Hand-over after the customer visit.

The customer is a specialist maker of soldering equipment that sells through dealers. Its users are electronics shops that solder connectors, wires and through-hole parts in batches. They want a benchtop gantry soldering robot with an iron and fed solder wire. Plan for 300 a year.

**The work**
- The operator loads one fixture while the robot solders on another. A loaded fixture weighs up to 8 kg; boards are up to 140 mm wide and 300 mm deep.
- The tip reaches any joint from any side, from the surface under the fixture to 80 mm above it.
- Linear moves run at 500 mm/s. Positions repeat within 0.05 mm.
- Board heights vary by 3 mm, and the tip must not damage a pad.
- The tip can be set up to 520 °C. It is cleaned between joints without the operator.
- Wire is 0.5 to 1.2 mm, on reels of 16 mm bore, 65 mm across, up to 1 kg.
- Operators change tips themselves, and the wire must then meet the tip as before.
- Some users will fit other tools to the head, up to 2 kg.

**The place**
- The bench space is 1,100 mm wide and 800 mm deep, under a shelf at 950 mm. Nothing may leave it, moving parts included.
- The bench carries 65 kg for the empty machine.
- Supply is 220 V, at most 380 W, and air at 4.9 bar in 6 mm tube.
- Solder splashes must not fall on guides or drives.

**Safety and service**
- One emergency stop takes power from all motion and from the heat. Nothing may drop.
- All exposed metal and the tip are earthed.
- Dealers install and repair the machine with ordinary hex keys. They must be able to exchange a worn axis without measuring the machine square again.

The designer's answer:

**1. What the work asks of each axis**

I take 3 m/s² as the acceleration.
- A table moves 8 kg of fixture and about 1.2 kg of its own: 9.2 × 3 = 28 N.
- The head, with tool and reel, is about 12 kg: 36 N.
- With drag I allow 45 N for each of these axes.
- The lift carries 4.3 kg, of which 2 kg is the tool: 42 N at rest, about 64 N accelerating with drag.

**2. Loading while the iron works**

Two tables shuttle fore and aft under a fixed bridge, and the head runs along the bridge. A loaded table comes forward, away from the iron.
- One large table loses because the operator waits.
- A travelling bridge over fixed tables would move about 23 kg, so 70 N before drag, and needs its two sides kept in step.

The tables are 195 × 130 mm, at 288 mm centres, with 400 mm of stroke. The head has 520 mm, centred 10 mm right of the middle, because the tool shaft stands 29 mm left of the head's centre.

**3. 500 mm/s from a small motor**

X and both Y axes share one drive: a 57 mm stepper, a 20-tooth pulley and a 15 mm steel-cord belt, 60 mm a turn. That is 500 rpm. A screw of 10 mm lead would need 3,000 rpm, where a stepper has little torque left. Holding torque gives 1.8 N m / 9.55 mm = 188 N. I count on half of that at speed, about 90 N against 45 N.

**4. Keeping solder off the table guides**

A lid covers each Y rail and belt. The saddle is a U: its floor runs under the lid and its cheeks rise outside it to the table, with 2 mm free above and below the lid. An 80 N load at the table's edge is up to 103 mm from the rail, so 8.2 N m. One 24 mm wide rail with two blocks takes this roll. A second rail would have to be set parallel to it.

**5. A beam that does not twist**

The head hangs in front of the beam, so torsion governs. I take the head's 12 kg at the shaft, 200 mm ahead of the web: 118 N and 24 N m. The beam has a closed rear chamber with 3 to 5 mm walls, and J is about 2.4 × 10⁶ mm⁴. With half the torque going to each column, the tip moves about 0.02 mm. The same walls left open would twist over 200 times as far. The chamber also houses the cables and most of the X motor.

**6. Lifting a tool and not dropping it**

The lift uses a 16-tooth pulley, 48 mm a turn. Its 1.2 N m motor holds 157 N, and I expect 78 N at speed against 64 N. A power-off brake of 1 N m holds 131 N against 42 N of weight. The glass-cord belt is rated at 180 N, above the stall force.

**7. Any side of a joint**

The shaft turns ±270° through a 3:1 belt, in two 6001 bearings at 66 mm centres. A 2 kg tool centred 50 mm off the axis, with the iron's parts, is about 0.006 kg m². Reaching 600°/s in 0.1 s takes 0.63 N m, against about 0.7 N m.

A fixed pin would stop a plain arm within one turn. So a dog on the shaft turns free for most of a turn and then drags a stop ring, which swings 232° between two pins.

**8. Touching the pad, and changing the tip**

- The iron slides on two 9 mm rails and can yield 4 mm upward. Its spring adds 2.8 N at rest and 5.0 N at full yield (0.56 N/mm).
- The heater is an induction coil round the tip's shank, so heat arises in the tip itself. A cartridge would have to pass it across a joint.
- A knurled nut releases the tip.
- The wire needle seats on a shoulder, so it can be drawn out and put back to the same aim.

**9. Wire**

A knurled brass wheel drives the wire. A flanged roller on a sprung lever presses with about 14 N (12 N of spring × 12 mm / 10 mm) and keeps the wire over the nozzle's funnel. The reel turns on a 15 mm spindle behind a 17 mm collar.

**10. Leads that follow**

Head cables climb the left column and run in a chain of 42 mm bend radius. The two leads to the lift hang in a free U, tied at both ends, which rolls half as far as the lift moves. The iron's lead and the wire tube hang outside in loops, which is why rotation is limited.

**11. Stop, heat and earth**

The stop opens a relay that feeds all six drivers and the heater, and its second contact closes the lift brake. Earth runs from studs in the floor pan to the panels, sides, Y beds and controller, and by the lead's screen to the tip. An air nozzle at the left end of X blows the tip clean into a catch box.

**12. Making 300 a year**

- **Extruded 6063-T6:** sides, cross members, beds, lids, columns, beam, fascia, head cover, catch box, and the controller's front and case. Screw ports in most sections take the end screws. Rail seats are milled afterwards.
- **Milled 6061-T6:** carriages, tables, head plate and bearing block, from plate.
- **Laser-cut 5052, DC01, galvanised and stainless sheet:** panels, caps, brackets and flags.
- **Turned:** shaft, the iron's round parts, feed wheel, roller, wire guides and spindle.
- **Printed PA12:** the chip bin only. No piece needs a moulding tool.
- **Others:** an acetal stop ring, milled; two wound springs; two FR4 circuit boards.
- **Bought:** motors, drivers, rails, belts, pulleys, bearings, brake, chain, heater, tip, supply, air parts and pendant.

**13. Assembly and service**

1. Dowel and bolt the sides to the cross members; add the floor pan with its electrics, and the feet.
2. Build each Y unit aside; drop it on two dowels and four bolts.
3. Fit the columns on dowels, then the beam with its rails, drive and carriage.
4. Build the head on its back plate and hang it on the carriage.
5. Lay the chain and cables; fit feeder, head sides, cover and caps.
6. Push the tool clamp up to the shaft's shoulder; fit the iron and aim the needle.
7. Fit fascia, rear panel, tables and controller, then the decks, cleaner, regulator and pendant.
8. Test earth and stop, then home the axes.

A dealer changes a Y unit on its dowels. One screw tensions each X and Y belt.

**14. Check against the brief**

- **Loading during work:** met by the two tables. 8 kg is to be tested, with 45 N asked and about 90 N expected.
- **Boards 140 × 300 mm, any side:** met but for one place. The tip is 17 mm off the shaft's axis, so at every angle it reaches 80 mm outward from the right table's centre, and 173 mm at the shorter end in depth. The outer 17 mm of that table can't be reached from every side. The one place is the board's left edge on the left table: a needle coming straight from the left touches the catch box with its 6 mm ferrule if the joint is less than about 7 mm above the table, and passes it closely up to about 10 mm. The box must be narrowed or moved left, and tip cleaning tried again.
- **Height:** met, but by only 1 mm at the bottom, so to be checked on the first machine. The tip goes from 1 mm below the table's surface to 99 mm above it.
- **500 mm/s:** to be tested. The lift has the least margin, 78 against 64 N.
- **Repeat within 0.05 mm:** to be tested, with the tables homed between loads. At 32 microsteps a step is 0.0094 mm. No axis has an encoder, so lost steps show only at homing.
- **3 mm of height variation:** met, 4 mm. Whether a pad bears the spring plus the iron's weight is to be tested.
- **520 °C and air cleaning:** to be tested.
- **Wire and reels:** wire feed to be tested; the reel fits.
- **Tip change:** to be tested. The needle's shoulder should restore its aim.
- **2 kg tool:** met for holding; turning it at full speed is to be tested.
- **Space:** met before guards are added. It stands 911 mm wide, and about 960 mm with the chain at its right end. Depth is 727 mm over stop button and air tube, height about 822 mm over the iron's lead.
- **65 kg:** met before guards are added. The rated mass is 50 kg; my sum of the pieces is nearer 56 kg, to be weighed.
- **380 W:** to be tested. The 24 V loads are 14 A, 336 W, so the supply must be 88% efficient.
- **Air:** met as far as the valve, which is rated at 8 bar. The jointed nozzle has no stated rating, so one rated for at least 4.9 bar must replace it, and is to be tested.
- **Splashes:** met from above for X, Y and the lift. The side slots still admit smoke, and the iron's own two rails are open. A sheet shield must cover them, clear of the 4 mm of yield.
- **Stop:** met for power and for the lift. X and Y have no brake and coast, at worst into their buffers.
- **Earth:** missed in part, and to be tested on each machine. Columns, beam, head and tables have no earth lead of their own and rely on bolts and guides. They, the lift and the turning shaft with its iron plate need earth leads, with room found in chain, loop and Y beds, and beside the iron's lead.
- **Axis exchange:** met for the Y units. Missed for X and the lift: the head hangs on plain screws and the lift's rail has no shoulder, so both must be set with an indicator. Dowels must place the head on its carriage, and milled shoulders the lift's rail and blocks.
- **Hex keys:** missed in part. Earth, panel, fan and idler nuts and the shaft's locknut need spanners. Socket screws in nuts that can't turn must replace the earth, fan and idler nuts, the idler's still free to slide, and one in the shaft's end its locknut. Can the buyer accept the panel nuts?

The tables run without a guard, so each installation needs its own risk assessment. Each table needs a loading bay whose door stays locked until the table stands without power, and screens must close off all else that moves. Their room on the bench and their weight, with 9 kg left, are to be worked out. One relay feeds all six drivers, so each table needs its own, or loading would stop the iron. A table without power can be pushed, so it must be homed after each load.

**Open points**
- None of these changes is in the model that follows yet.
- Its release waits for all of them.

design.py (build123d, millimetres) builds the pieces and their assembly, and ends with product, the parts list, where each made piece names the folder of its shop programs. Its other words: bodies: what moves as one, the first standing still; joins: how the copies of a body hold; joints: a tree, each at 0 in the pose drawn; stops: copies that meet at the end of a range; loops: pins that close a linkage; couples: gears, screws, belts and cables; followers: pushed along until they touch; springs: their two ends; cables: drawn only; order: each copy with the way it comes from, and how far; show: about six seconds of the product at work; pushed: stays until it is moved on; carries: the load of its use; yearly: how many are made in a year; spec: the ratings, loads, sizes and flows of such a product; drives: what moves each axis; tools: tool points with their payload. Part 1 of 6:

FILE: design.py
"""Benchtop gantry soldering robot: two shuttle tables, a bridge, and a head that lifts and turns an induction iron."""

import math
from functools import cache
from itertools import pairwise
from typing import NamedTuple

from build123d import *


# ---------------------------------------------------------------- Travel
X_TRAVEL, Y_TRAVEL, Z_TRAVEL, R_TRAVEL = 520, 400, 100, 270
OVERRUN, R_OVERRUN = 3, 5  # from a software limit to its bumper, and in degrees to its stop pin
X_SHIFT = 10  # mid-stroke lies right of the middle, so that the tool shaft reaches the outer edges of both tables
TABLE_SHIFT = (118, 12)  # how far each table stands ahead of mid-stroke
Z_SPARE, R_ANGLE = 16, -10  # the stroke left above the slide, and the iron's turn from straight ahead

# ---------------------------------------------------------------- Base
WIDTH, DEPTH, HEIGHT = 719, 680, 808
BASE_HALF, DECK, DECK_T, DECK_GAP = 327.5, 144, 3, 0.25
FASCIA_D, FASCIA_LOW, FASCIA_TOP, FASCIA_WALL, RECESS = 60, 3, 146, 2.5, 25
FASCIA_FACE = [(0, FASCIA_TOP), (0, 109), (RECESS, 94), (RECESS, 32), (0, 17), (0, FASCIA_LOW)]
FASCIA_PORTS = [(6.5, 139.5), (6.5, 9.5)]
CAP_T, CAP_TAIL = 6, [(65, FASCIA_LOW), (117, 39), (117, 116), (65, FASCIA_TOP)]
CAP_SCREW_Y, CAP_SCREW_Z = 66, (42, 113)
BUTTON_X, BUTTON_Z, BUTTON_D = [-141, *(65 + 45.3 * k for k in range(5))], 123, 19
ROCKER_X, SWITCH_Z, ROCKER_CUT = (54, 124), 62, (29, 22)
STOP_X, STOP_D, SOCKET_X, SOCKET_PITCH = 191, 22, 264, 25
BUTTON_L, ROCKER_L, STOP_L, SOCKET_L = 28, 22, 42, 10  # behind the panel
REAR_T, REAR_FLANGE = 1.5, 40
SIDE_W, SIDE_LOW, SIDE_WALL, SIDE_INNER_WALL = 32, 4, 3, 3.5
SIDE_L = DEPTH - FASCIA_D - REAR_T
SIDE_SLOT_Z, TOP_SLOT_IN = (29, 129), 20
SLOT_MOUTH, SLOT_W, SLOT_DEPTH = 6.4, 11.2, 8.5  # T-slots for M6 nuts
SIDE_RIB_Z, SIDE_PAD_T, DECK_LEDGE, FLOOR_LEDGE, FLOOR_LEDGE_T = (60, 98), 5, 12, 30, 6
INNER_HALF = BASE_HALF - SIDE_W
CROSS_Y, CROSS_W, CROSS_H, CROSS_PORT = (90, 545), 30, 70, 14
CROSS_DOWEL, BED_DOWEL_Y, COLUMN_DOWEL_Y, BEAM_DOWEL = (9, -7), 8.5, 531, (10, 564.5)  # dowels keep the beam square to both Y beds
DOWEL_L, TIGHT, SLIP = 10, 0.02, 0.03  # a dowel's hole is reamed so much smaller or larger
PAN_TOP, PAN_T, PAN_Y, PAN_FLANGE, PAN_SEAT = 17, 1.5, (62, 674), 14, 280
FOOT_Y, FOOT_SEAT, PAN_SCREW_Y, DECK_SCREW_Y = (100, 640), 11, (200, 370, 540), (115, 585)

# ---------------------------------------------------------------- Electrics in the base
SUPPLY_AT, SUPPLY_SIZE, SUPPLY_HOLES = (-195, 400), (115, 215, 30), (50, 150)
DRIVER_AT = [(46 * column, (335, 462)[row]) for column, row in ((-1, 1), (-1, 0), (0, 0), (1, 0), (1, 1), (0, 1))]  # Y1, Z, R, feed, Y2, X; under the middle deck, as the fuses are
DRIVER_SIZE, DRIVER_HOLES, DRIVER_PLUGS = (34, 102, 75), 112, {"signal": -32, "power": 8, "motor": 32}
RELAY_AT, STRIP_AT, VALVE_AT = (-110, 190), (-52, 200), (-215, 600)
RELAY_SIZE, STRIP_SIZE, VALVE_SIZE, VALVE_PORT_Z = (32, 44, 38), (36, 116, 18), (22, 26, 26), 15
RELAY_HOLES, STRIP_HOLES, VALVE_HOLES, PLUG_H = 54, 126, 36, 10
STRIP_WAYS = {name: 10 * k - 50 for k, name in enumerate(("heater", *range(6), "relay", "coil", "board", "supply"))}  # the relay feeds the first seven
BOARD_AT, BOARD_SIZE, BOARD_T, BOARD_LIFT = (90, 205), (230, 130), 1.6, 10
BOARD_HOLES = [(x, y) for x in (-110, 0, 110) for y in (-60, 60)]
BOARD_PLUGS = {
    **{f"driver {k + 1}": (x, 56) for k, x in enumerate((-92, -57, -22, 22, 57, 92))},
    **{name: (x, -56) for name, x in (("button 1", -96), ("button 2", -80), ("button 3", -64), ("button 4", -48), ("button 5", -32), ("button 6", -16), ("socket", 40), ("pendant", 70))},
    **{name: (106, y) for name, y in (("home Y1", 42), ("home Y2", 26), ("home X", 10), ("home Z", -6), ("home R", -22), ("wire", -38))},
    **{name: (-106, y) for name, y in (("supply", 42), ("fan", 26), ("valve", 10), ("brake", -6), ("heater", -22), ("stop", -38))},
}
FAN_AT, FAN_SIZE, FAN_T, FAN_HOLES, PAN_VENT_Y = (20, 78), 80, 25, 71.5, 100
INLET_AT, INLET_CUT, INLET_DEPTH, INLET_HOLES = (-165, 70), (28, 40), 45, 38
GROMMET_AT, PENDANT_SOCKET_AT = {"air in": (-262, 48), "air out": (-262, 105)}, (262, 48)
GROMMET_HOLE, SWITCH_BUSH_D, BEAM_BUSH_D, HEAD_BUSH_D = 10, 8, 19, 12
PAN_EARTHS = {"inlet": (-160, 560, 180), "left": (-225, 535, -90), "front": (-245, 135, 180), "right": (225, 535, 90)}  # x, y, and the lug's turn
PANEL_EARTH_AT, FASCIA_EARTH_AT, SIDE_EARTH_Y, BED_EARTH_AT, STATION_EARTH_AT, LUG_T = (-205, 60), (-230, 45), 480, (-140, -45), (40, 53), 0.8

# ---------------------------------------------------------------- Belt drive of X and Y
# An axis has its origin at the middle of its bed or beam, on the motor's face: x toward the idler, z toward the carriage.
NEMA23, NEMA23_HOLES, NEMA23_PILOT, NEMA23_FLANGE, NEMA23_SHAFT = 57, 47.14, 38.1, 5, (8, 25)
NEMA17, NEMA17_HOLES, NEMA17_PILOT, NEMA17_SHAFT = 42, 31, 22, (5, 24)
AXIS_MOTOR_L, Z_MOTOR_L, R_MOTOR_L, FEED_MOTOR_L, ROTOR_DEPTH, SOCKET_OUT = 76, 96, 40, 34, 28, 6
FLOOR_T, CARRIAGE_Z, CARRIAGE_T = 5, 35, 8
BELT_PITCH, BELT_TEETH, BELT_W, BELT_T, BELT_Z, PULLEY_R = 3, 20, 15, 1.25, 12.5, 9.17  # HTD 3M
FINE_PITCH, FINE_TEETH, FINE_T, FINE_R, BIG_TEETH, BIG_R = 2, 20, 0.65, 6.11, 60, 18.85  # GT2
Z_TEETH, Z_PULLEY_R, Z_FLANGE_D = 16, 7.26, 19.5  # 3GT, of the same pitch and back as HTD 3M
IDLER_CORE_Z, IDLER_PLAY = (11, 29), 0.2  # the idler's core slides into its fork with this end play
FORK_GAP = (IDLER_CORE_Z[0], IDLER_CORE_Z[1] + IDLER_PLAY)
FORK_W, FORK_X, FORK_TOP, FORK_FEET, FORK_SCREW, FORK_SEAT = 14, (-7, 13.5, 34), 33.5, 17, (24, 12), 10.6
ANCHOR_X, TENSION_Z, AXLE_D = (41, 50), 20, 5
CLAMP_L, CLAMP_T, CLAMP_LOW, JAW_T = 40, 10, 5.8, 3
CLAMP_SCREW_X, JAW_SCREW_X, JAW_SCREW_Z, JAW_GROOVES, JAW_GROOVE_DEPTH = 6, 15, (9.2, 31), 6, 1.2
JAW_GROOVE_X = [s * (k + 0.5) * BELT_PITCH for s in (-1, 1) for k in range(JAW_GROOVES)]
SWITCH_HOLES, FLAG_W, FLAG_FOOT, FLAG_SCREWS = 18, 18, 15, (4.5, 10.5)
SWITCH_BUSH_AT = (-16, -6)  # a home switch's lead goes through the bed beside its flag's way
BUMPER_SIZE, BUMPER_FOOT, BUMPER_SEAT, SUNK = (12, 30, 15.5), (15, 4), 6.5, 3.5
RAIL_EDGE = 2.5  # a milled shoulder, so wide and high, sets a rail straight


class Guide(NamedTuple):
    """A miniature ball rail and its block, to the catalogue."""

    name: str
    w: float
    h: float
    pitch: float
    m: float
    seat: float  # the height at which a rail screw bears
    block_w: float
    block_l: float
    top: float
    skirt: float
    across: float
    along: float
    thread: float


MGN15 = Guide("MGN15C", 15, 10, 40, 3, 5.5, 32, 42, 16, 4, 25, 20, 4)
MGW12 = Guide("MGW12C", 24, 8.5, 40, 4, 4, 40, 46, 14, 3.4, 28, 15, 3.6)
MGN9 = Guide("MGN9C", 9, 6.5, 20, 3, 3, 20, 29, 10, 2, 15, 10, 3)

# ---------------------------------------------------------------- Y units
Y_SPACING, Y_HALF, Y_LENGTH, Y_END_T, BED_Z, BED_WALL = 144, 61, 574, 3, 133, 2.5
Y_MIDDLE = FASCIA_D + Y_END_T + Y_LENGTH / 2
BED_TOP, LID_LOW, LID_TOP, BED_LEDGE = 34, 44, 54, 13
BED_PORT, LID_PORT = (52.5, 19), (56, 48.5)
BED_LINE_Z, BED_LINE = 28, (1, 0.5)  # a fine groove along each wall
Y_RAIL_V, Y_BELT_V, Y_SWITCH, Y_BLOCK, Y_SUNK = -5.5, 28, (197, -34), 24, 3
Y_PEDESTAL_W, Y_PEDESTAL_WALL = 29, 3  # the hollow rib that carries the rail
Y_MOTOR_U, Y_IDLER_U, Y_CLAMP_U = -256, 230, -15
Y_RAIL_L = Y_TRAVEL + 2 * (OVERRUN + Y_BLOCK) + MGW12.block_l
SADDLE_L, CHEEK, TABLE_Z, TABLE_SIZE = 94, (62.5, 72.5), 56, (130, 195, 10)
SADDLE_T = 7  # its floor runs under the lid, with room for the lid's bow
TABLE_GRID, TABLE_SCREW_U, TABLE_DOWELS = 25, 37.5, 87.5

# ---------------------------------------------------------------- Bridge
COLUMN_W, COLUMN_D, COLUMN_Y, COLUMN_Z, COLUMN_WALL = 32, 110, 515, (8, 513), 4
COLUMN_BOLT_Y, COLUMN_PORT_Y = (549, 612), (566, 597)
DUCT_Y, DUCT_Z, DUCT_D = sum(COLUMN_PORT_Y) / 2, 79, 24  # the way of the cables up the columns
BEAM_H, BEAM_END_T, BEAM_WALL, BEAM_WEB_Y, BEAM_LIP, BEAM_SEAT_T = 118, 4, 4, 560, 33, 6
BEAM_HALF, BEAM_TOP, BEAM_BACK = WIDTH / 2 - BEAM_END_T, COLUMN_Z[1] + BEAM_H, BEAM_WEB_Y - COLUMN_Y - COLUMN_D
BEAM_FRONT, BEAM_COVER_T, COVER_SCREW, COVER_BLOCK_W, KEY_WAY = BEAM_WEB_Y - COLUMN_Y, 3, (349, 28), 12, (12, 6)
BEAM_PORTS = [(v, w) for v in (-50.5, 50.5) for w in (9, -57.5)]
X_RAIL_V, X_BLOCK, X_SWITCH, X_MOTOR_U, X_IDLER_U, X_CLAMP_U = 38, 36, (247, -18), -304, 288, 2
X_RAIL_L = X_TRAVEL + 2 * (OVERRUN + X_BLOCK) + MGN15.block_l
HATCH_SIZE, HATCH_SCREWS, HATCH_DEPTH, BEAM_CAP_SIZE, BEAM_CAP_SCREWS, BEAM_CAP_T = (98, 80), (88, 70), 14, (24, 88), 52, 2
BRIDGE_W, BRIDGE_T, BRIDGE_V, BRIDGE_SCREW = 76, 12, 67, 24
CHAIN_Y, CHAIN_W, CHAIN_H, CHAIN_PITCH, CHAIN_R = 579, 38, 25, 35, 42
CHAIN_START, CHAIN_BEND, CHAIN_LINKS, CHAIN_FLOAT = -247, 257, 25, 0.5
CHAIN_LOW = BEAM_TOP + BEAM_CAP_T + CHAIN_FLOAT + CHAIN_H / 2
CHAIN_STRIP, CHAIN_STRIP_SCREW_X = ((-296, BASE_HALF + 3.5), (557, 613)), (-150, 80, 310)
CHAIN_RAMP = (-48, -34)  # the sloped cheeks of the fixed end: toe and brow, from the first pin
BEAM_EXIT_X, BEAM_EXIT = CHAIN_START + CHAIN_PITCH, (24, 18)  # the cables rise into the chain between two of its bars
CHAIN_TONGUE = (20, 9)  # the screws of an end link: beyond its pin, and to each side

# ---------------------------------------------------------------- Head: origin at the foot of the back plate's front
HEAD_Y, HEAD_Z, HEAD_HALF, HEAD_SIDE_T, HEAD_BACK_T, HEAD_SEAM = 440, 480, 63, 4, 10, -105
HEAD_H, HEAD_FLOOR_T, HEAD_CAP_T = HEIGHT - HEAD_Z, 3, 5
HEAD_EAVE, HEAD_IN = HEAD_H - HEAD_CAP_T, HEAD_HALF - HEAD_SIDE_T
COVER_FACE = [(37, -120), (38, -117), (41, -117), (42, -119.5), (45, -119), (46, -116), (49, -115.5), (50, -118), (54, -117), (55, -114), (HEAD_HALF, -110), (HEAD_HALF, HEAD_SEAM)]
COVER_INSIDE = [(HEAD_IN, HEAD_SEAM), (HEAD_IN, -108.5), (53, -112), (44, -113.5), (36.5, -114.5), (35, -117.5)]
COVER_PORT, HEAD_SIDE_SCREW_Z, HEAD_CAP_SCREW_X = (54, -108.5), (11, 135, 269, 315), 35
SIDE_HOLE_Y, SIDE_HOLE_Z = (-11, -47), 110  # two spare holes under the feeder
OUTLET_AT, OUTLET_TURN, OUTLET_NOSE, SPINDLE_AT = (-1, -40), 35, 16, (-38, 305)
Z_SLIDE_Z, Z_BLOCK, Z_BELT_X, Z_MOTOR_Z, Z_IDLER_Z, Z_BELT_W, Z_BELT_Y = 161, 36, 28, 283, 50, 9, 2.5
Z_RAIL_L, Z_RAIL_Z = Z_TRAVEL + 2 * (OVERRUN + Z_BLOCK) + MGN15.block_l, Z_SLIDE_Z + Z_SPARE - Z_TRAVEL / 2
Z_FLAG_AT, Z_JAW_Z, Z_JAW_L, Z_EAR_X, Z_JAW_SCREW, Z_STRAP_T = (-36, 204), 184, 38, 30, 9, 4
SLIDE_FACE = -MGN15.top - CARRIAGE_T
HEAD_DUCT, HEAD_DUCT_D, SHELF_Z, SHELF_T, SHELF_X, HOOD_X, HOOD_BACK, HOOD_TOP = (-17, 261), 20, 237, 3, (-42, 76), (-29, 61), 111, 316
HEAD_PLUG_Y, HEAD_PLUG_SIZE, HEAD_PLUG_HOLES, HEAD_PLUG_HOOD = 62, (16, 12, 54), 26, (6, 42)
SHAFT_AT, SHAFT_D, SHAFT_LOW, JOURNAL_D = (-29, -80), 15, -50, 12
SHAFT_FLAT, KEYWAY = 5, (3.05, 3.7, 16)  # the flat from the axis; the keyway's width, floor and length
R_BLOCK_Z, R_BLOCK_W, R_FLANGE, R_LIP, R_PLATE_T, R_CENTRES, R_SLACK = (94, 172), 36, (56, 10), 3, 5, 58.6, (-5, 1.5)
R_BEARING, R_BLOCK_SCREWS, R_PLATE_SCREW, R_CLEAR_D = (12, 28, 8), (23.5, (102, 150)), 14, 23  # 6001
R_SEAT_D, R_PLATE_TOP = R_BEARING[1] + 0.02, R_BLOCK_Z[1] + R_PLATE_T
RING_D, RING_T, RING_SPIGOT, RING_LUG, RING_VANE = (23.1, 37), 2, (23, 2.2), (15.5, 5), (27.5, 12)  # the lug's radius and size, the vane's reach and width
DOG_Z, DOG_T, DOG_HUB_D, DOG_FINGER, STOP_PIN, VANE_END = R_PLATE_TOP + 2.5, 2, 25, (18, 6), (21, 3), 87
# The dog runs free for most of a turn and then drags the ring, so the ring turns less than once while the shaft turns one and a half times.
RING_SWING = 2 * (R_TRAVEL + R_OVERRUN) - 360 + 2 * math.degrees(math.asin((DOG_FINGER[1] + RING_LUG[1]) / 2 / RING_LUG[0]))
VANE_ANGLE, PIN_LEAD = VANE_END - RING_SWING / 2, math.degrees(math.asin((RING_VANE[1] + STOP_PIN[1]) / 2 / STOP_PIN[0]))
R_PULLEY_Z, R_PULLEY_H, R_BELT_W, R_SWITCH_Y = DOG_Z + DOG_T, 16, 6, 36
R_NUT_Z, R_SWITCH_Z, R_BRACKET_T, R_STEP = R_PULLEY_Z + R_PULLEY_H, R_PLATE_TOP + 1.25, 3, (19, 160.5)
R_BELT_SPAN = (R_PULLEY_Z + 8.5, R_PULLEY_Z + 8.5 + R_BELT_W)
R_PINION_SPAN = tuple(z - R_BLOCK_Z[1] for z in R_BELT_SPAN)
R_SEATS = R_BLOCK_Z[0] + R_LIP, R_BLOCK_Z[1] - 1  # the two bearings lie between these; a wave washer fills the rest of the bore
# The leads of the R motor and its home switch hang in a U between the back plate and the slide; it rolls half as far as Z moves
LOOP_X, LOOP_Z, LOOP_LEADS = 50, 82, (4, 3)  # the plane of the U, the centre of its bend, and the two leads' diameters
LOOP_LANES = (-LOOP_LEADS[1] / 2, LOOP_LEADS[0] / 2)
LOOP_OVER_Y, LOOP_ARCH_Z, R_LEAD_Y = -22, (206, 210), -33  # the leads pass before the Z belt, arch over the slide's ties and drop behind the motor
R_BRACKET_W, R_BRACKET_H, LEAD_ARM_H, LEAD_PAD_H = 22, 31, 12, 22  # the switch bracket's arm carries the moving end of the U
BACK_TIE_Z, ARM_TIE_Z = (228, 105), (14, 26)  # over the foot of the back plate, and of the switch bracket
MOUNT_SIZE, MOUNT_SADDLE, MOUNT_SEAT, MOUNT_SLOT = (13, 8, 5.5), 9, 1.5, (3.3, 4.5)  # a screw-on mount for a cable tie
TIE_W, TIE_T, TIE_LOCK = 2.5, 1, (4, 4.5, 3)
TIE_INSIDE = [(-4.5, 5.5), (-4.5, 4.5), (4.5, 4.5), (4.5, 5.5), (3, 8.2), (-2.6, 9.8)]  # under the saddle and over both leads

# ---------------------------------------------------------------- Iron: origin at the shaft's lower end
CLAMP_SIZE, PINCH_X, CLAMP_SLIT = (36, 27, 24), 12.5, 1.5
IRON_PLATE_Y, IRON_PLATE_T, IRON_PLATE_HALF, IRON_PLATE_Z, IRON_UPRIGHT_X = 16, 8, 49, (-53, -4), -29
IRON_RAIL_X, IRON_SLIDER_Z, IRON_SLIDER_T, IRON_YIELD = 35.5, (-48, -20), 7, 4
SPRING_X, SPRING_BLOCK_Z, SPRING_SEAT_Z, SPRING_LOCK_Z = -24, (1, 21), -11, -14.5
SLIDER_FACE = IRON_PLATE_Y - MGN9.top - IRON_SLIDER_T
IRON_Y, HANDLE_D, HOLDER_SCREW_Z, HOLDER_LOCK_Z = -17, 16, (-41, -29), -34  # X and Y make up for the tip's offset as R turns
HOLDER_PROFILE = [(4, -12), (8, -12), (8, -56.5), (8.5, -57), (15, -57), (15, -48), (18.5, -48), (18.5, -24), (15, -24), (15, -6), (13, -4), (4, -4)]
HOLDER_LINE_Z, HOLDER_LINE = (-40, -45), (0.6, 0.4)  # two fine grooves round its waist
HANDLE_PROFILE = [(5, -83), (6.3, -83), (7, -82.3), (7, -77), (6, -77), (6, -70), (7.25, -70), (7.25, -67), (7.98, -67), (7.98, -12.5), (7.5, -12), (5, -12)]
NUT_PROFILE = [(5.6, -87), (7.5, -87), (8.5, -86), (8.5, -78), (7, -78), (7, -85.5), (5.6, -85.5)]
SLEEVE_PROFILE = [(3.5, -129), (4.8, -129), (5.5, -128.3), (5.5, -85.5), (6.35, -85.5), (6.35, -84.5), (4.55, -84.5), (4.55, -127.5), (3.5, -128.13)]
TIP_PROFILE = [(0, -148), (0.6, -148), (3.4, -131), (3.4, -128.19), (4.5, -127.53), (4.5, -126), (3, -126), (3, -104), (1.25, -104), (1.25, -131), (0, -131)]
IRON_THREAD, HEATER_Z = (14, 1), (TIP_PROFILE[5][1], -60)
TIP_SPRING = {"wire": 0.5, "outer": 6, "active_coils": 6, "free_length": 17, "fitted_length": SPRING_BLOCK_Z[0] - SPRING_SEAT_Z}
ARM_Z, ARM_D, GUIDE_ANGLE, ROD_Y, ROD_Z, ROD_D = (-67, -57), 46, 14, -22, (-106, -31), 4
ARM_HUB = (19, 2)  # the ring round the handle, under the arm
SWIVEL_AT, SWIVEL_X, SWIVEL_D, LINK_T, NEEDLE_ANGLE, NEEDLE_L = [(ROD_Y, -101), (-30, -117)], (-7, 6), 9, 3, 45, (25, 36)

# ---------------------------------------------------------------- Feeder: origin where the motor's axis meets the face
FEEDER_AT, FEEDER_X, FEEDER_Z, FACE_T, CASE_BACK, CASE_WALL = (-101, -50, 198.5), (-34, 38), (-34, 59), 10, 54, 3
WHEEL_D, ROLLER_D, WIRE_Y = 26, 16, -4
ROLLER_X, NIP_X = -(WHEEL_D + ROLLER_D) / 2, -WHEEL_D / 2 - 0.4  # the middle of an 0.8 mm wire
PIVOT, LEVER_Y, LEVER_W, LEVER_SWING, SWING_D, PRESS_AT, PRESS_Z = (-16, -10), (4.5, 9.5), 8, 11.5, 9.5, (-28, 6.5), (-28, -14)
TAB_END, TAB_W, TAB_WAY, SWING_SLOT = (-22.5, -46.5), 5, (-24.3, -10.5), (-24, 13, 1.5)  # the lever's tab and its way out of the face; the recess behind the roller
FLANK_T, FLANK_SEAM, FLANK_NOTCH, FLANK_SCREW_Y, FLANK_SCREW_Z = 1, (27.25, 28.75), (20.5, -20, 6), (5.5, 46), (18, 34)  # two plates on the left side
LEVER_SPRING = {"wire": 0.6, "outer": 3.8, "active_coils": 10, "free_length": 17, "fitted_length": PRESS_Z[1] - PRESS_Z[0]}
WIRE_GUIDE_AT, SENSOR_AT, SENSOR_L, FACE_SCREW_AT = [(1, 22.5), (1, 41.5)], (1, 32), 20, [(-26, 22), (30, -27)]
NOZZLE_BLOCK, NOZZLE_SCREW_Z, NOZZLE_LOCK_Z = ((-25, -6), 11, -13), (-21, -29.5), -24
BIN_X, BIN_Z, BIN_D, BIN_SCREW_X, BIN_GRIP = (-2, 38), (-70, -17), 15, (6, 20), (15, 7, 1)
KNOB_AT, FEEDER_DUCT, FEEDER_SCREW_AT = (22, 35), (33, 46), [(20, -22), (44, 8)]
# A turned piece is (radius, height) round its section.
WHEEL_PROFILE = [(2.5, 1.5), (11.8, 1.5), (11.8, 2.5), (13, 2.5), (13, 5.5), (11.8, 5.5), (11.8, 6.5), (6.5, 6.5), (6.5, 12), (6, 12.5), (2.5, 12.5)]
ROLLER_PROFILE = [(3.5, 1), (8.5, 1), (8.8, 1.3), (8.8, 2.3), (8, 2.3), (8, 5.7), (8.8, 5.7), (8.8, 6.7), (8.5, 7), (5.32, 7), (5.02, 6.7), (5.02, 2), (3.5, 2)]
WIRE_GUIDE_PROFILE = [(1.7, 0), (6, 0), (6, 3), (4.5, 3), (4.5, 5), (6, 5), (6, 7), (5, 8), (1.7, 8)]
NOZZLE_PROFILE = [(1.5, -22), (5, -22), (6, -21), (6, 0), (2.48, 0), (2.48, 25.5), (2.2, 25.5), (1, 23.42), (1, -10.85), (1.25, -11), (1.25, -13), (1.5, -13)]
SPINDLE_PROFILE = [(0, 0), (11, 0), (11, 5), (10, 6), (7.5, 6), (7.5, 87), (4, 87), (4, 91), (5, 91), (5, 98), (4, 99), (0, 99)]
SPOOL_COLLAR_PROFILE = [(5, 87), (8.2, 87), (8.5, 87.3), (8.5, 103), (7.5, 104), (5, 104)]
SPINDLE_HOLE = (82, 2.5)  # a cross hole by the collar

# ---------------------------------------------------------------- Temperature controller: origin under the middle of its seam
STATION_AT, STATION_HALF, STATION_D, STATION_H, STATION_CAP_T, STATION_WALL = (504, 343), 74.5, 96, 245, 4, 3
STATION_FACE = [(60, -12), (65, -7.5), (70.5, -7.5), (STATION_HALF, -4), (STATION_HALF, 0)]
STATION_INSIDE = [(72.5, 0), (72.5, -2.8), (69.5, -5), (64, -5), (59, -9.5)]
STATION_PORTS = [(67.5, -2.5), (70, 14), (70, 91)]
WINDOW_SIZE, WINDOW_Z, DISPLAY_BACK, STATION_BUTTON_Z = (86, 57), 177, 10, 44
SIDE_VENT_Y, SIDE_VENT_Z, SIDE_VENT = 26, (12, 19, 26), (14, 4)
STATION_FEET, HANDLE_AT, HANDLE_SCREWS, STATION_GROMMET = [(x, y) for x in (-57, 57) for y in (2, 82)], (0, 45), 54, (50, 66)
STATION_BRACKET_T, STATION_BRACKET_Z, STATION_DUCT_Z, STATION_DUCT_D = 4, (360, 505), 420, 16
HEATER_BOARD_SIZE, HEATER_BOARD_Z, STATION_VENT_Z = (110, 130), 130, (22, 31, 40, 205, 214, 223)
HEATER_BOARD_HOLES = [(x, y) for x in (-50, 50) for y in (-60, 60)]
HEATER_BOARD_PLUGS = {"supply": (27, -56), "enable": (3, -56), "button": (-25, -56), "iron": (24, 56), "display": (-22, 56)}
TRANSFORMER_AT, TRANSFORMER_SIZE = (30, 19), (35.5, 35.5, 25)  # ETD29
TRANSFORMER_PINS = [(5.08 * k, y) for y in (-12.7, 12.7) for k in range(-3, 4) if k or y > 0]  # the one left out keys it

# ---------------------------------------------------------------- Cleaner, regulator and pendant
CLEANER_AT, BOX_SIZE, BOX_WALL, BOX_LID_T, CLEANER_T, CLEANER_BAR, MOUTH_Z, MOUTH_D = (-276, 356), (52, 104, 87), 3, 2, 6, (100, 32), 78, 25
GALLERY, GALLERY_D, AIR_NECK_D, TRAY_H, TRAY_INSET, BOX_SCREW_Z = (15.5, 19), 5, 11, 20, BOX_WALL + 0.3, 10.5
CUP_SIZE, CUP_T = (26, 76, 23), 1
HOSE_BALL, HOSE_BORE = 8, 3
HOSE_PATH = [(GALLERY[0], -17, GALLERY[1]), (7, -29, 22), (0, -37, 34), (-5, -44, 48), (-11, -51, 62), (-14, -56, 76), (-17, -58, 90), (-16, -52, 101), (-10, -41, 99), (-6, -29, 93)]
REGULATOR_AT, REGULATOR_BODY, BONNET_D, BOWL_D, GAUGE_Z, AIR_PORT_Z = (-394, 570, 103), (40, 44, 40), 30, 31, -8, -18
REGULATOR_BRACKET_T = 3
G_EIGHTH, G_QUARTER = 9.728, 13.157  # pipe threads to ISO 228
PENDANT_Y, HOLSTER_Z, HOLSTER_OUT, HOLSTER_W, HOLSTER_T, PENDANT_BACK = 568, (435, 485), 30, 86, 1.5, 3.5
PENDANT_GRIP = [(367, 11, 52), (377, 15, 64), (437, 18.5, 72), (485, 22, 80)]  # height, thickness, width
PENDANT_HEAD = [(485, 22, 94), (511, 32, 96), (583, 35, 96), (593, 23, 92), (617, 21, 88), (621, 16, 80)]
COIL_AT, COIL_R, COIL_Z, COIL_TURNS = (372, 655), 15, (320, 152), 16  # the coiled part of its cord

# ---------------------------------------------------------------- Datums
UP, DOWN, LEFT, RIGHT, FRONT, BACK = (0, 0, 1), (0, 0, -1), (-1, 0, 0), (1, 0, 0), (0, -1, 0), (0, 1, 0)
BOTH = (-1, 1)


def facing(point, way, x_dir=None):
    """A place whose z points the given way."""
    return Plane(origin=point, x_dir=x_dir or (BACK if way in (LEFT, RIGHT) else RIGHT), z_dir=way).location


WORLD = Location()
SIDES = [Pos(s * BASE_HALF, FASCIA_D, 0) for s in BOTH]
CAPS = [Pos(s * BASE_HALF, 0, 0) for s in BOTH]
CROSSES = [Pos(0, y, BED_Z - CROSS_H / 2) for y in CROSS_Y]
PAN, REAR = Pos(0, 0, PAN_TOP), Pos(0, DEPTH, 0)
MIDDLE_DECK = Pos(0, Y_MIDDLE, DECK)
SIDE_DECKS = [MIDDLE_DECK * Rot(0, 0, a) * Pos((INNER_HALF + Y_SPACING + Y_HALF) / 2, 0, 0) for a in (180, 0)]
BOARD = Pos(*BOARD_AT, PAN_TOP - PAN_T + BOARD_LIFT)
COLUMNS = [Pos(s * (BASE_HALF + COLUMN_W / 2), COLUMN_Y, COLUMN_Z[0]) for s in BOTH]
X_AXIS = facing((0, BEAM_WEB_Y, COLUMN_Z[1] + BEAM_H / 2), FRONT, LEFT)
Y_AXES = [facing((s * Y_SPACING, Y_MIDDLE, BED_Z), UP, FRONT) for s in BOTH]
SADDLES = [axis * Pos(shift, 0, 0) for axis, shift in zip(Y_AXES, TABLE_SHIFT)]
BEAM_ENDS = [X_AXIS * Rot(0, 0, a) * Pos(BEAM_HALF, 0, 0) for a in (0, 180)]
BEAM_CAPS = [Pos(s * (BASE_HALF + COLUMN_W / 2), DUCT_Y, BEAM_TOP) for s in BOTH]
HATCH = X_AXIS * Pos(X_MOTOR_U + 5, 0, BEAM_BACK)

# The three belt drives, in the order Y1, Y2, X.
CARRIERS = ["table 1", "table 2", "head"]
MOTORS = [*(axis * Pos(Y_MOTOR_U, Y_BELT_V, 0) for axis in Y_AXES), X_AXIS * Pos(X_MOTOR_U, 0, 0)]
IDLERS = [*(axis * Pos(Y_IDLER_U, Y_BELT_V, 0) for axis in Y_AXES), X_AXIS * Pos(X_IDLER_U, 0, 0)]
CLAMPS = [*(saddle * Pos(Y_CLAMP_U, Y_BELT_V, 0) for saddle in SADDLES), X_AXIS * Pos(X_CLAMP_U, 0, 0)]
FLAGS = [*(saddle * Pos(0, Y_SWITCH[1], CARRIAGE_Z) * Rot(0, 0, 180) for saddle in SADDLES), X_AXIS * Pos(0, X_SWITCH[1], CARRIAGE_Z)]
Y_RAILS = [axis * Pos(0, Y_RAIL_V, CARRIAGE_Z - MGW12.top) for axis in Y_AXES]
Y_BLOCKS = [rail * Pos(shift + s * Y_BLOCK, 0, 0) for rail, shift in zip(Y_RAILS, TABLE_SHIFT) for s in BOTH]
X_RAILS = [X_AXIS * Pos(-X_SHIFT, s * X_RAIL_V, CARRIAGE_Z - MGN15.top) for s in BOTH]
X_BLOCKS = [rail * Pos(X_SHIFT + s * X_BLOCK, 0, 0) for rail in X_RAILS for s in BOTH]

HEAD = Pos(0, HEAD_Y, HEAD_Z)
BRIDGE_L = BEAM_WEB_Y - CARRIAGE_Z - CARRIAGE_T - HEAD_Y - HEAD_BACK_T
BRIDGES = [Pos(0, HEAD_Y + HEAD_BACK_T, X_AXIS.position.Z + s * BRIDGE_V) for s in BOTH]
Z_RAIL = HEAD * facing((0, 0, Z_RAIL_Z), FRONT, UP)
Z_BLOCKS = [HEAD * facing((0, 0, Z_SLIDE_Z + s * Z_BLOCK), FRONT, UP) for s in BOTH]
Z_MOTOR = HEAD * facing((Z_BELT_X, HEAD_BACK_T, Z_MOTOR_Z), FRONT, DOWN)
Z_IDLER = HEAD * facing((Z_BELT_X, 0, Z_IDLER_Z), FRONT, DOWN)
Z_FLAG = HEAD * facing((Z_FLAG_AT[0], -MGN15.top, Z_FLAG_AT[1]), FRONT, UP)
Z_JAW = HEAD * Pos(Z_EAR_X, 0, Z_JAW_Z)
R_AXIS = HEAD * Pos(*SHAFT_AT, 0)
R_BEARINGS = [R_AXIS * Pos(0, 0, z) for z in (R_SEATS[0], R_SEATS[1] - R_BEARING[2])]
R_MOTOR = R_AXIS * Pos(R_CENTRES, 0, R_BLOCK_Z[1]) * Rot(0, 0, 90)
R_BRACKET = R_AXIS * Pos(0, R_SWITCH_Y, R_STEP[1])
TIE_MOUNTS = [*(HEAD * facing((LOOP_X, 0, z), FRONT) for z in BACK_TIE_Z), *(R_BRACKET * facing((LOOP_X - SHAFT_AT[0], 0, z), FRONT) for z in ARM_TIE_Z)]
R_SHAFT, STOP_RING = R_AXIS * Rot(0, 0, R_ANGLE), R_AXIS * Pos(0, 0, R_PLATE_TOP)
STOP_PINS = [R_AXIS * Rot(0, 0, VANE_ANGLE + s * (RING_SWING / 2 + PIN_LEAD)) * Pos(STOP_PIN[0], 0, R_BLOCK_Z[1]) for s in BOTH]
HEAD_PLUG = HEAD * Pos(HEAD_DUCT[0], HEAD_PLUG_Y, SHELF_Z)
SWITCHES = [
    *(axis * Pos(*Y_SWITCH, FLOOR_T) for axis in Y_AXES),
    X_AXIS * Pos(*X_SWITCH, FLOOR_T),
    HEAD * facing((Z_FLAG_AT[0], 0, Z_FLAG_AT[1] + Z_SPARE + FLAG_W / 2 - 3), FRONT, DOWN),
    R_AXIS * facing((0, R_SWITCH_Y, R_SWITCH_Z), FRONT, LEFT),
]
BUMPERS = [rail * Pos(s * (length + BUMPER_SIZE[0]) / 2, 0, 0) for rails, length in ((Y_RAILS, Y_RAIL_L), (X_RAILS, X_RAIL_L), ([Z_RAIL], Z_RAIL_L)) for rail in rails for s in BOTH]

TOOL = R_SHAFT * Pos(0, 0, SHAFT_LOW)
TOOL_KEY = TOOL * facing((0, IRON_PLATE_Y, CLAMP_SIZE[2] / 2), FRONT)
IRON = TOOL * Pos(0, IRON_Y, 0)
GUIDE = IRON * Rot(0, 0, GUIDE_ANGLE)
IRON_RAILS = [TOOL * facing((s * IRON_RAIL_X, IRON_PLATE_Y, sum(IRON_PLATE_Z) / 2), FRONT, UP) for s in BOTH]
IRON_BLOCKS = [TOOL * facing((s * IRON_RAIL_X, IRON_PLATE_Y, sum(IRON_SLIDER_Z) / 2), FRONT, UP) for s in BOTH]
SPRING_PIN = TOOL * Pos(SPRING_X, SLIDER_FACE + IRON_SLIDER_T / 2, SPRING_SEAT_Z)
SWIVELS = [GUIDE * Pos(0, y, z) * Rot(a, 0, 0) * facing((0, 0, 0), RIGHT, UP) for (y, z), a in zip(SWIVEL_AT, (0, NEEDLE_ANGLE))]
NEEDLE = GUIDE * Pos(0, *SWIVEL_AT[1]) * Rot(NEEDLE_ANGLE, 0, 0)

FEEDER = HEAD * Pos(*FEEDER_AT)
WHEEL = FEEDER * facing((0, 0, 0), FRONT)
ROLLER = FEEDER * facing((ROLLER_X, 0, 0), FRONT)
FEED_MOTOR = FEEDER * facing((0, FACE_T + CASE_WALL, 0), FRONT, UP)
WIRE_GUIDES = [FEEDER * facing((x, 0, z), FRONT) for x, z in WIRE_GUIDE_AT]
NOZZLE = FEEDER * Pos(NIP_X, WIRE_Y, FEEDER_Z[0])
SPINDLE = HEAD * facing((-HEAD_HALF, *SPINDLE_AT), LEFT)

STATION = Pos(-WIDTH / 2 - STATION_BRACKET_T - STATION_HALF, *STATION_AT)
STATION_BRACKET = Pos(-WIDTH / 2, STATION_AT[0], STATION_BRACKET_Z[0])
HEATER_BOARD = STATION * facing((0, STATION_D - BOARD_LIFT, HEATER_BOARD_Z), FRONT)
TRANSFORMER = HEATER_BOARD * Pos(*TRANSFORMER_AT, BOARD_T)
BUTTONS = [*(facing((x, 0, BUTTON_Z), FRONT) for x in BUTTON_X), STATION * facing((0, STATION_FACE[0][1], STATION_BUTTON_Z), FRONT)]
ROCKERS = [facing((x, RECESS, SWITCH_Z), FRONT) for x in ROCKER_X]
STOP, SOCKET = (facing((x, RECESS, SWITCH_Z), FRONT) for x in (STOP_X, SOCKET_X))
FAN, INLET = facing((FAN_AT[0], DEPTH - REAR_T, FAN_AT[1]), FRONT), facing((INLET_AT[0], DEPTH, INLET_AT[1]), BACK)
CLEANER, REGULATOR, HOLSTER = Pos(*CLEANER_AT, DECK), Pos(*REGULATOR_AT), Pos(WIDTH / 2, PENDANT_Y, HOLSTER_Z[0])


def chain_track(bend):
    """The pins of the cable chain as (x, z), from its fixed end: along the beam, round the bend and back to the head."""

    def track(s):
        turn = min(max(s - bend, 0) / CHAIN_R, math.pi)
        return min(s, bend) + CHAIN_R * math.sin(turn) - max(s - bend - math.pi * CHAIN_R, 0), CHAIN_LOW + CHAIN_R * (1 - math.cos(turn))

    runs = [CHAIN_START]
    for _ in range(CHAIN_LINKS):
        s = runs[-1] + CHAIN_PITCH
        for _ in range(12):
            s += CHAIN_PITCH - math.dist(track(s), track(runs[-1]))
        runs.append(s)
    return [track(s) for s in runs]


def chain_pins(head_x):
    """The bend goes half as far as the head."""
    bend = CHAIN_BEND
    for _ in range(4):
        bend += (PINS[-1][0] + head_x - chain_track(bend)[-1][0]) / 2
    return chain_track(bend)


def chain_slopes(pins):
    return [round(math.degrees(math.atan2(b[1] - a[1], b[0] - a[0])), 6) % 360 for a, b in pairwise(pins)]


PINS = chain_track(CHAIN_BEND)
LINKS = [Pos(x, CHAIN_Y, z) * Rot(0, -slope, 0) for (x, z), slope in zip(PINS, chain_slopes(PINS))]


CHAIN_JOINTS = range(1, CHAIN_LINKS - 1)
LINK_BODIES = ["frame", *(f"link {k + 1}" for k in CHAIN_JOINTS), "head"]
T_NUTS = [
    *(facing((s * BASE_HALF, y, z), way) for s, way in zip(BOTH, (LEFT, RIGHT)) for y in COLUMN_BOLT_Y for z in SIDE_SLOT_Z),
    facing((TOP_SLOT_IN - BASE_HALF, CLEANER_AT[1] - CLEANER_BAR[1] / 2, DECK), UP, BACK),
]
# An earth stud: where its lug lies, the wall that it is pressed through, and the piece.
STUDS = {
    **{name: (PAN * Pos(x, y, 0) * Rot(0, 0, a), PAN_T, "Floor pan-1") for name, (x, y, a) in PAN_EARTHS.items()},
    "panel": (facing((PANEL_EARTH_AT[0], DEPTH - REAR_T, PANEL_EARTH_AT[1]), FRONT), REAR_T, "Rear panel-1"),
    "fascia": (Pos(*FASCIA_EARTH_AT, FASCIA_LOW + FASCIA_WALL) * Rot(0, 0, 90), FASCIA_WALL, "Fascia-1"),
    "controller": (STATION * facing((STATION_EARTH_AT[0], STATION_D - STATION_WALL, STATION_EARTH_AT[1]), FRONT) * Rot(0, 0, -90), STATION_WALL, "Controller case-1"),
}
SIDE_EARTHS = [Pos(s * PAN_SEAT, SIDE_EARTH_Y, PAN_TOP + FLOOR_LEDGE_T) * Rot(0, 0, 180) for s in BOTH]
BED_EARTHS = [axis * facing((*BED_EARTH_AT, 0), DOWN) * Rot(0, 0, -90) for axis in Y_AXES]
# A dowel stands in the face of the piece that it is pressed into, and points at the piece that it locates.
CROSS_DOWELS = [facing((s * INNER_HALF, y + CROSS_DOWEL[0], BED_Z - CROSS_H / 2 + CROSS_DOWEL[1]), way) for y in CROSS_Y for s, way in zip(BOTH, (LEFT, RIGHT))]
BED_DOWELS = [Pos(x + s * (Y_HALF + BED_LEDGE / 2), y + BED_DOWEL_Y, BED_Z) for x in (-Y_SPACING, Y_SPACING) for s, y in zip(BOTH, CROSS_Y)]
COLUMN_DOWELS = [facing((s * BASE_HALF, COLUMN_DOWEL_Y, z), way) for s, way in zip(BOTH, (LEFT, RIGHT)) for z in CAP_SCREW_Z]
BEAM_DOWELS = [Pos(column.position.X - s * BEAM_DOWEL[0], BEAM_DOWEL[1], COLUMN_Z[1]) for s, column in zip(BOTH, COLUMNS)]
DUCTS = [facing((s * INNER_HALF, DUCT_Y, DUCT_Z), way) for s, way in zip(BOTH, (RIGHT, LEFT))]
SWITCH_BUSHES = [switch * Pos(*SWITCH_BUSH_AT, 0) for switch in SWITCHES[:3]]
BEAM_BUSHES = [Pos(column.position.X, DUCT_Y, COLUMN_Z[1] + BEAM_WALL) for column in COLUMNS]
HEAD_BUSH = HEAD * facing((HEAD_SIDE_T - HEAD_HALF, FEEDER_AT[1] + FEEDER_DUCT[0], FEEDER_AT[2] + FEEDER_DUCT[1]), RIGHT)
HEAD_DUCT_BUSH, CHAIN_BUSH = HEAD * facing((HEAD_DUCT[0], 0, HEAD_DUCT[1]), FRONT), Pos(BEAM_EXIT_X, CHAIN_Y, BEAM_TOP)
REAR_GROMMETS = {name: facing((x, DEPTH, z), BACK) for name, (x, z) in GROMMET_AT.items()}
PENDANT_SOCKET = facing((PENDANT_SOCKET_AT[0], DEPTH, PENDANT_SOCKET_AT[1]), BACK, LEFT)
OUTLET = HEAD * Pos(*OUTLET_AT, HEAD_H) * Rot(0, 0, OUTLET_TURN)
GAUGE = REGULATOR * facing((-REGULATOR_BODY[0] / 2 - 8, 0, GAUGE_Z), LEFT)
ELBOWS = [REGULATOR * facing((0, s * (REGULATOR_BODY[1] / 2 + 2), AIR_PORT_Z), way, x_dir) for s, way, x_dir in zip(BOTH, (FRONT, BACK), (RIGHT, LEFT))]
PRESS = FEEDER * Pos(*PRESS_AT, PRESS_Z[0])
SENSOR = FEEDER * facing((SENSOR_AT[0], 0, SENSOR_AT[1]), FRONT)


# ---------------------------------------------------------------- Features
PITCH = {3: 0.5, 4: 0.7, 5: 0.8, 6: 1, 8: 1.25, 10: 1.5}
CLEARANCE = {3: 3.4, 4: 4.5, 5: 5.5, 6: 6.6}
CAP_HEAD = {3: 5.5, 4: 7, 5: 8.5, 6: 10}
COUNTERBORE = {3: 6.5, 4: 8, 5: 10, 6: 11}
HEX_KEY = {3: 2.5, 4: 3, 5: 4, 6: 5}
CLINCH = {3: (4.2, 6.3, 1.5)}  # shank, body, height
PORT = {3: 2.5, 4: 3.3, 6: 5}  # an extruded screw port has the tap's core size
CUT = Mode.SUBTRACT


def outline(points):
    return Face(Wire.make_polygon(points))


def slab(x, y, z, mode=Mode.ADD):
    """A box between two faces along each axis."""
    with Locations((min(x), min(y), min(z))):
        Box(abs(x[1] - x[0]), abs(y[1] - y[0]), abs(z[1] - z[0]), align=Align.MIN, mode=mode)


def strip(x, y, r=0, mode=Mode.ADD):
    """A rectangle between two edges along each axis of a sketch."""
    with Locations((sum(x) / 2, sum(y) / 2)):
        size = abs(x[1] - x[0]), abs(y[1] - y[0])
        RectangleRounded(*size, r, mode=mode) if r else Rectangle(*size, mode=mode)


def about(size, middle=0):
    return middle - size / 2, middle + size / 2


def grid(across, along, *rest):
    """The corners of a bolt rectangle."""
    return [(x, y, *rest) for x in about(across) for y in about(along)]

def boss(points, way, d, length):
    with Locations(*(facing(p, way) for p in points)):
        Cylinder(d / 2, length, align=(Align.CENTER, Align.CENTER, Align.MIN))


def bore(points, way, d, depth, lead_in=0):
    """Holes into the face that looks the given way."""
    with Locations(*(facing(p, way) for p in points)):
        Cylinder(d / 2, depth, align=(Align.CENTER, Align.CENTER, Align.MAX), mode=CUT)
        if lead_in:
            Cone(d / 2, d / 2 + lead_in, lead_in, align=(Align.CENTER, Align.CENTER, Align.MAX), mode=CUT)


def window(point, way, size, r, depth):
    """A rounded opening into the face that looks the given way."""
    with BuildSketch() as shape:
        SlotOverall(max(size), min(size), rotation=90 * (size[1] > size[0])) if 2 * r >= min(size) else RectangleRounded(*size, r)
    extrude(facing(point, way) * shape.sketch, -depth, mode=CUT)


def turned(profile, mode=Mode.ADD):
    revolve(Plane.XZ * outline(profile), Axis.Z, mode=mode)


def spun(profile):
    with BuildPart() as piece:
        turned(profile)
    return piece.part


def corner(shape, *points):
    """The vertices of a sketch that lie at these points."""
    return [v for v in shape.vertices() if any(math.dist((v.X, v.Y), p) < 0.01 for p in points)]


def mirrored(half):
    return [*half, *((-x, y) for x, y in reversed(half))]


def bent(points, t, r):
    """The section of a bent sheet: points run along one face, and the metal lies to their left."""
    path = [Vector(*p) for p in points]
    ways = [(b - a).normalized() for a, b in pairwise(path)]
    left = [Vector(-w.Y, w.X) for w in ways]
    other = [p + (a + b) * t / (1 + a.dot(b)) for p, a, b in zip(path, [left[0], *left], [*left, left[-1]])]
    with BuildSketch() as section:
        add(outline([*path, *reversed(other)]))
        for p, q, (a, b) in zip(path[1:], other[1:], pairwise(ways)):
            outer, inner = (p, q) if a.cross(b).Z > 0 else (q, p)
            fillet(corner(section, (outer.X, outer.Y)), r + t)
            fillet(corner(section, (inner.X, inner.Y)), r)
    return section.sketch


def ports(points, m, opening):
    """Screw ports in an extrusion's section, each open toward the given angle."""
    with Locations(*points):
        Circle(PORT[m] / 2 + 2.2)
        Circle(PORT[m] / 2, mode=CUT)
    with Locations(*(Location((*p, 0), opening) for p in points)):
        Rectangle(PORT[m] / 2 + 2.5, PORT[m] / 2, align=(Align.MIN, Align.CENTER), mode=CUT)


@cache
def tapping(m, depth, blind):
    """The room that a tap leaves, plain at the major diameter; a blind hole ends in its core drill's point."""
    core, floor = round(m - PITCH[m], 1) / 2, depth + 2 * PITCH[m]
    with BuildPart() as room:
        turned([(0, 0), (m / 2, 0), (m / 2, -depth), *([(core, -depth), (core, -floor), (0, -floor - 0.6 * core)] if blind else [(0, -depth)])])
    return room.part


def tapped(points, way, m, depth, blind=False):
    room = tapping(m, depth, blind)
    with Locations(*(facing(p, way) for p in points)):
        add(room, mode=CUT)


def dowel_seats(dowels, home, d, depth, blind=False):
    """Reamed holes that grip these dowels; a blind one ends in its drill's point."""
    r = (d - TIGHT) / 2
    room = spun([(0, 0), (r + 0.3, 0), (r, -0.3), (r, -depth), (0, -depth - 0.6 * r * blind)])
    with Locations(*(home.inverse() * place for place in dowels)):
        add(room, mode=CUT)


def dowel_holes(dowels, home, d, wall):
    """Reamed holes that slip over these dowels."""
    r = (d + SLIP) / 2
    room = spun([(0, 0), (r + 0.4, 0), (r, 0.4), (r, wall), (0, wall)])
    with Locations(*(home.inverse() * place for place in dowels)):
        add(room, mode=CUT)


class Screws:
    """One pattern of screws. It places them, and gives the pieces that they join their holes and threads.
    points: where the heads bear, in each of the frames; way: where the heads look."""

    KINDS = {"Cap": "ISO4762", "Button": "ISO7380", "Flat": "ISO10642", "Set": "ISO4026"}
    patterns = []

    def __init__(self, kind, m, length, way, points, frames=(WORLD,), body="frame"):
        self.kind, self.m, self.length, self.each = kind, m, length, len(points)
        self.piece, self.standard = f"{kind} screw M{m}x{length}", f"{self.KINDS[kind]} M{m}x{length}"
        self.places = [frame * facing(p, way) for frame in frames for p in points]
        self.bodies = [b for b in ([body] * len(frames) if isinstance(body, str) else body) for _ in points]
        before = sum(len(s.places) for s in self.patterns if s.piece == self.piece)
        self.names = [f"{self.piece}-{before + k + 1}" for k in range(len(self.places))]
        self.patterns.append(self)

    @classmethod
    def all(cls, *size):
        return [place for s in cls.patterns if (s.kind, s.m, s.length) == size for place in s.places]

    def within(self, part, home):
        """The screws that reach a piece, as that piece sees them."""
        box, near = part.part.bounding_box(), []
        for place in (home.inverse() * p for p in self.places):
            ends = [tuple((place * Pos(0, 0, z)).position) for z in (1, -self.length)]
            if all(min(a, b) < high and max(a, b) > low for a, b, low, high in zip(*ends, box.min, box.max)):
                near.append(place)
        return near

    def holes(self, part, home=WORLD, grip=None, sunk=0, access=None):
        """Clearance holes, with the head's countersink, or its counterbore reaching sunk above the head's seat."""
        m, clear = self.m, CLEARANCE[self.m] / 2
        with Locations(*self.within(part, home)):
            Cylinder(clear, grip or self.length, align=(Align.CENTER, Align.CENTER, Align.MAX), mode=CUT)
            if self.kind == "Flat":
                Cone(clear, 1.12 * m, 1.12 * m - clear, align=(Align.CENTER, Align.CENTER, Align.MAX), mode=CUT)
            if sunk:
                Cylinder((access or COUNTERBORE[m]) / 2, sunk, align=(Align.CENTER, Align.CENTER, Align.MIN), mode=CUT)

    def threads(self, part, home=WORLD, through=None):
        """Tapped holes: blind, or right through a wall that ends within this depth under the head."""
        room = tapping(self.m, through or self.length + math.ceil(3 * PITCH[self.m] + 0.5) / 2, not through)
        with Locations(*self.within(part, home)):
            add(room, mode=CUT)

    def points(self, home=WORLD):
        return [tuple((home.inverse() * p).position) for p in self.places]


def rail_holes(guide, length):
    count = int((length - 8) // guide.pitch) + 1
    return [((k - (count - 1) / 2) * guide.pitch, 0, guide.seat) for k in range(count)]


# ---------------------------------------------------------------- Screws
CROSS_BOLTS = [Screws("Cap", 6, 20, way, [(s * (INNER_HALF + SIDE_INNER_WALL), 0, z) for z in about(2 * CROSS_PORT)], CROSSES) for s, way in zip(BOTH, (LEFT, RIGHT))]
FASCIA_SCREWS = [Screws("Flat", 3, 16, way, [(s * CAP_T, y, z) for y, z in FASCIA_PORTS], [cap]) for s, way, cap in zip(BOTH, (LEFT, RIGHT), CAPS)]
CAP_SCREWS = [Screws("Flat", 4, 10, way, [(s * CAP_T, CAP_SCREW_Y, z) for z in CAP_SCREW_Z], [cap]) for s, way, cap in zip(BOTH, (LEFT, RIGHT), CAPS)]
REAR_SCREWS = Screws("Button", 4, 12, BACK, [(s * (BASE_HALF - SIDE_W / 2), DEPTH, z) for s in BOTH for z in SIDE_RIB_Z])
PAN_SCREWS = Screws("Button", 4, 8, DOWN, [(s * PAN_SEAT, y, PAN_TOP - PAN_T) for s in BOTH for y in PAN_SCREW_Y])
FOOT_SCREWS = Screws("Cap", 6, 12, DOWN, [(s * PAN_SEAT, y, FOOT_SEAT) for s in BOTH for y in FOOT_Y])
DECK_SCREWS = Screws("Flat", 3, 8, UP, [(s * x, y, DECK) for s in BOTH for x in (Y_SPACING - Y_HALF - 7, Y_SPACING + Y_HALF + 7, INNER_HALF - 7) for y in DECK_SCREW_Y])
SOCKET_SCREWS = Screws("Button", 3, 6, UP, [(x, 0, 1) for x in about(SOCKET_PITCH)], [SOCKET])
SUPPLY_SCREWS = Screws("Button", 4, 6, DOWN, grid(*SUPPLY_HOLES, -PAN_T), [PAN * Pos(*SUPPLY_AT)])
GEAR_SCREWS = Screws("Button", 3, 8, UP, [(x, y + d, 3) for (x, y), pitch in (*((at, DRIVER_HOLES) for at in DRIVER_AT), (RELAY_AT, RELAY_HOLES), (STRIP_AT, STRIP_HOLES), (VALVE_AT, VALVE_HOLES)) for d in about(pitch)], [PAN])
BOARD_SCREWS = Screws("Button", 3, 8, UP, [(*p, BOARD_T) for p in BOARD_HOLES], [BOARD])
FAN_SCREWS = Screws("Button", 4, 35, DOWN, grid(FAN_HOLES, FAN_HOLES, -REAR_T), [FAN])
INLET_SCREWS = Screws("Button", 3, 8, UP, [(x, 0, 3) for x in about(INLET_HOLES)], [INLET])
EARTH_SCREWS = Screws("Button", 4, 6, UP, [(0, 0, LUG_T)], SIDE_EARTHS + BED_EARTHS)

MOTOR_SCREWS = Screws("Cap", 4, 10, DOWN, grid(NEMA23_HOLES, NEMA23_HOLES, -NEMA23_FLANGE), MOTORS)
PULLEY_SCREWS = Screws("Set", 4, 5, BACK, [(0, NEMA23_SHAFT[0] / 2 + 4.5, 7.5)], MOTORS, ["y1 rotor", "y2 rotor", "x rotor"])
FORK_SCREWS = Screws("Cap", 4, 10, UP, [(FORK_SCREW[0], s * FORK_SCREW[1], FORK_SEAT) for s in BOTH], IDLERS)
ANCHOR_SCREWS = Screws("Cap", 4, 10, UP, [(sum(ANCHOR_X) / 2, s * FORK_SCREW[1], FORK_SEAT) for s in BOTH], IDLERS)
TENSION_SCREWS = Screws("Cap", 4, 25, RIGHT, [(ANCHOR_X[1], 0, TENSION_Z)], IDLERS)
CLAMP_SCREWS = Screws("Cap", 4, 12, UP, [(s * CLAMP_SCREW_X, PULLEY_R + CLAMP_T / 2 + 0.3, CARRIAGE_Z + SUNK) for s in BOTH], CLAMPS, CARRIERS)
JAW_SCREWS = Screws("Cap", 3, 10, FRONT, [(s * JAW_SCREW_X, PULLEY_R - JAW_T, z) for s in BOTH for z in JAW_SCREW_Z], CLAMPS, CARRIERS)
FLAG_BOLTS = Screws("Button", 3, 6, DOWN, [(s * FLAG_SCREWS[0], FLAG_SCREWS[1], -1) for s in BOTH], [*FLAGS, Z_FLAG], [*CARRIERS, "slide"])
SWITCH_SCREWS = Screws("Button", 3, 8, UP, [(0, y, 3) for y in about(SWITCH_HOLES)], SWITCHES, ["frame", "frame", "frame", "head", "slide"])
BUMPER_SCREWS = Screws("Cap", 4, 12, UP, [(0, 0, BUMPER_SEAT)], BUMPERS, ["frame"] * 8 + ["head"] * 2)

BED_BOLTS = Screws("Cap", 4, 10, UP, [(Y_MIDDLE - y, s * (Y_HALF + BED_LEDGE / 2), SUNK) for y in CROSS_Y for s in BOTH], Y_AXES)
Y_RAIL_SCREWS = Screws("Cap", 4, 10, UP, rail_holes(MGW12, Y_RAIL_L), Y_RAILS)
Y_BLOCK_SCREWS = Screws("Cap", 3, 8, UP, [(u + s * Y_BLOCK, v + Y_RAIL_V, w) for s in BOTH for u, v, w in grid(MGW12.along, MGW12.across, CARRIAGE_Z + CARRIAGE_T - Y_SUNK)], SADDLES, CARRIERS[:2])
Y_END_SCREWS = [Screws("Button", 3, 12, way, [(e * (Y_LENGTH / 2 + Y_END_T), s * v, w) for v, w in (BED_PORT, LID_PORT) for s in BOTH], Y_AXES) for e, way in zip(BOTH, (LEFT, RIGHT))]
TABLE_SCREWS = Screws("Flat", 5, 20, UP, grid(2 * TABLE_SCREW_U, sum(CHEEK), TABLE_Z + TABLE_SIZE[2]), SADDLES, CARRIERS[:2])
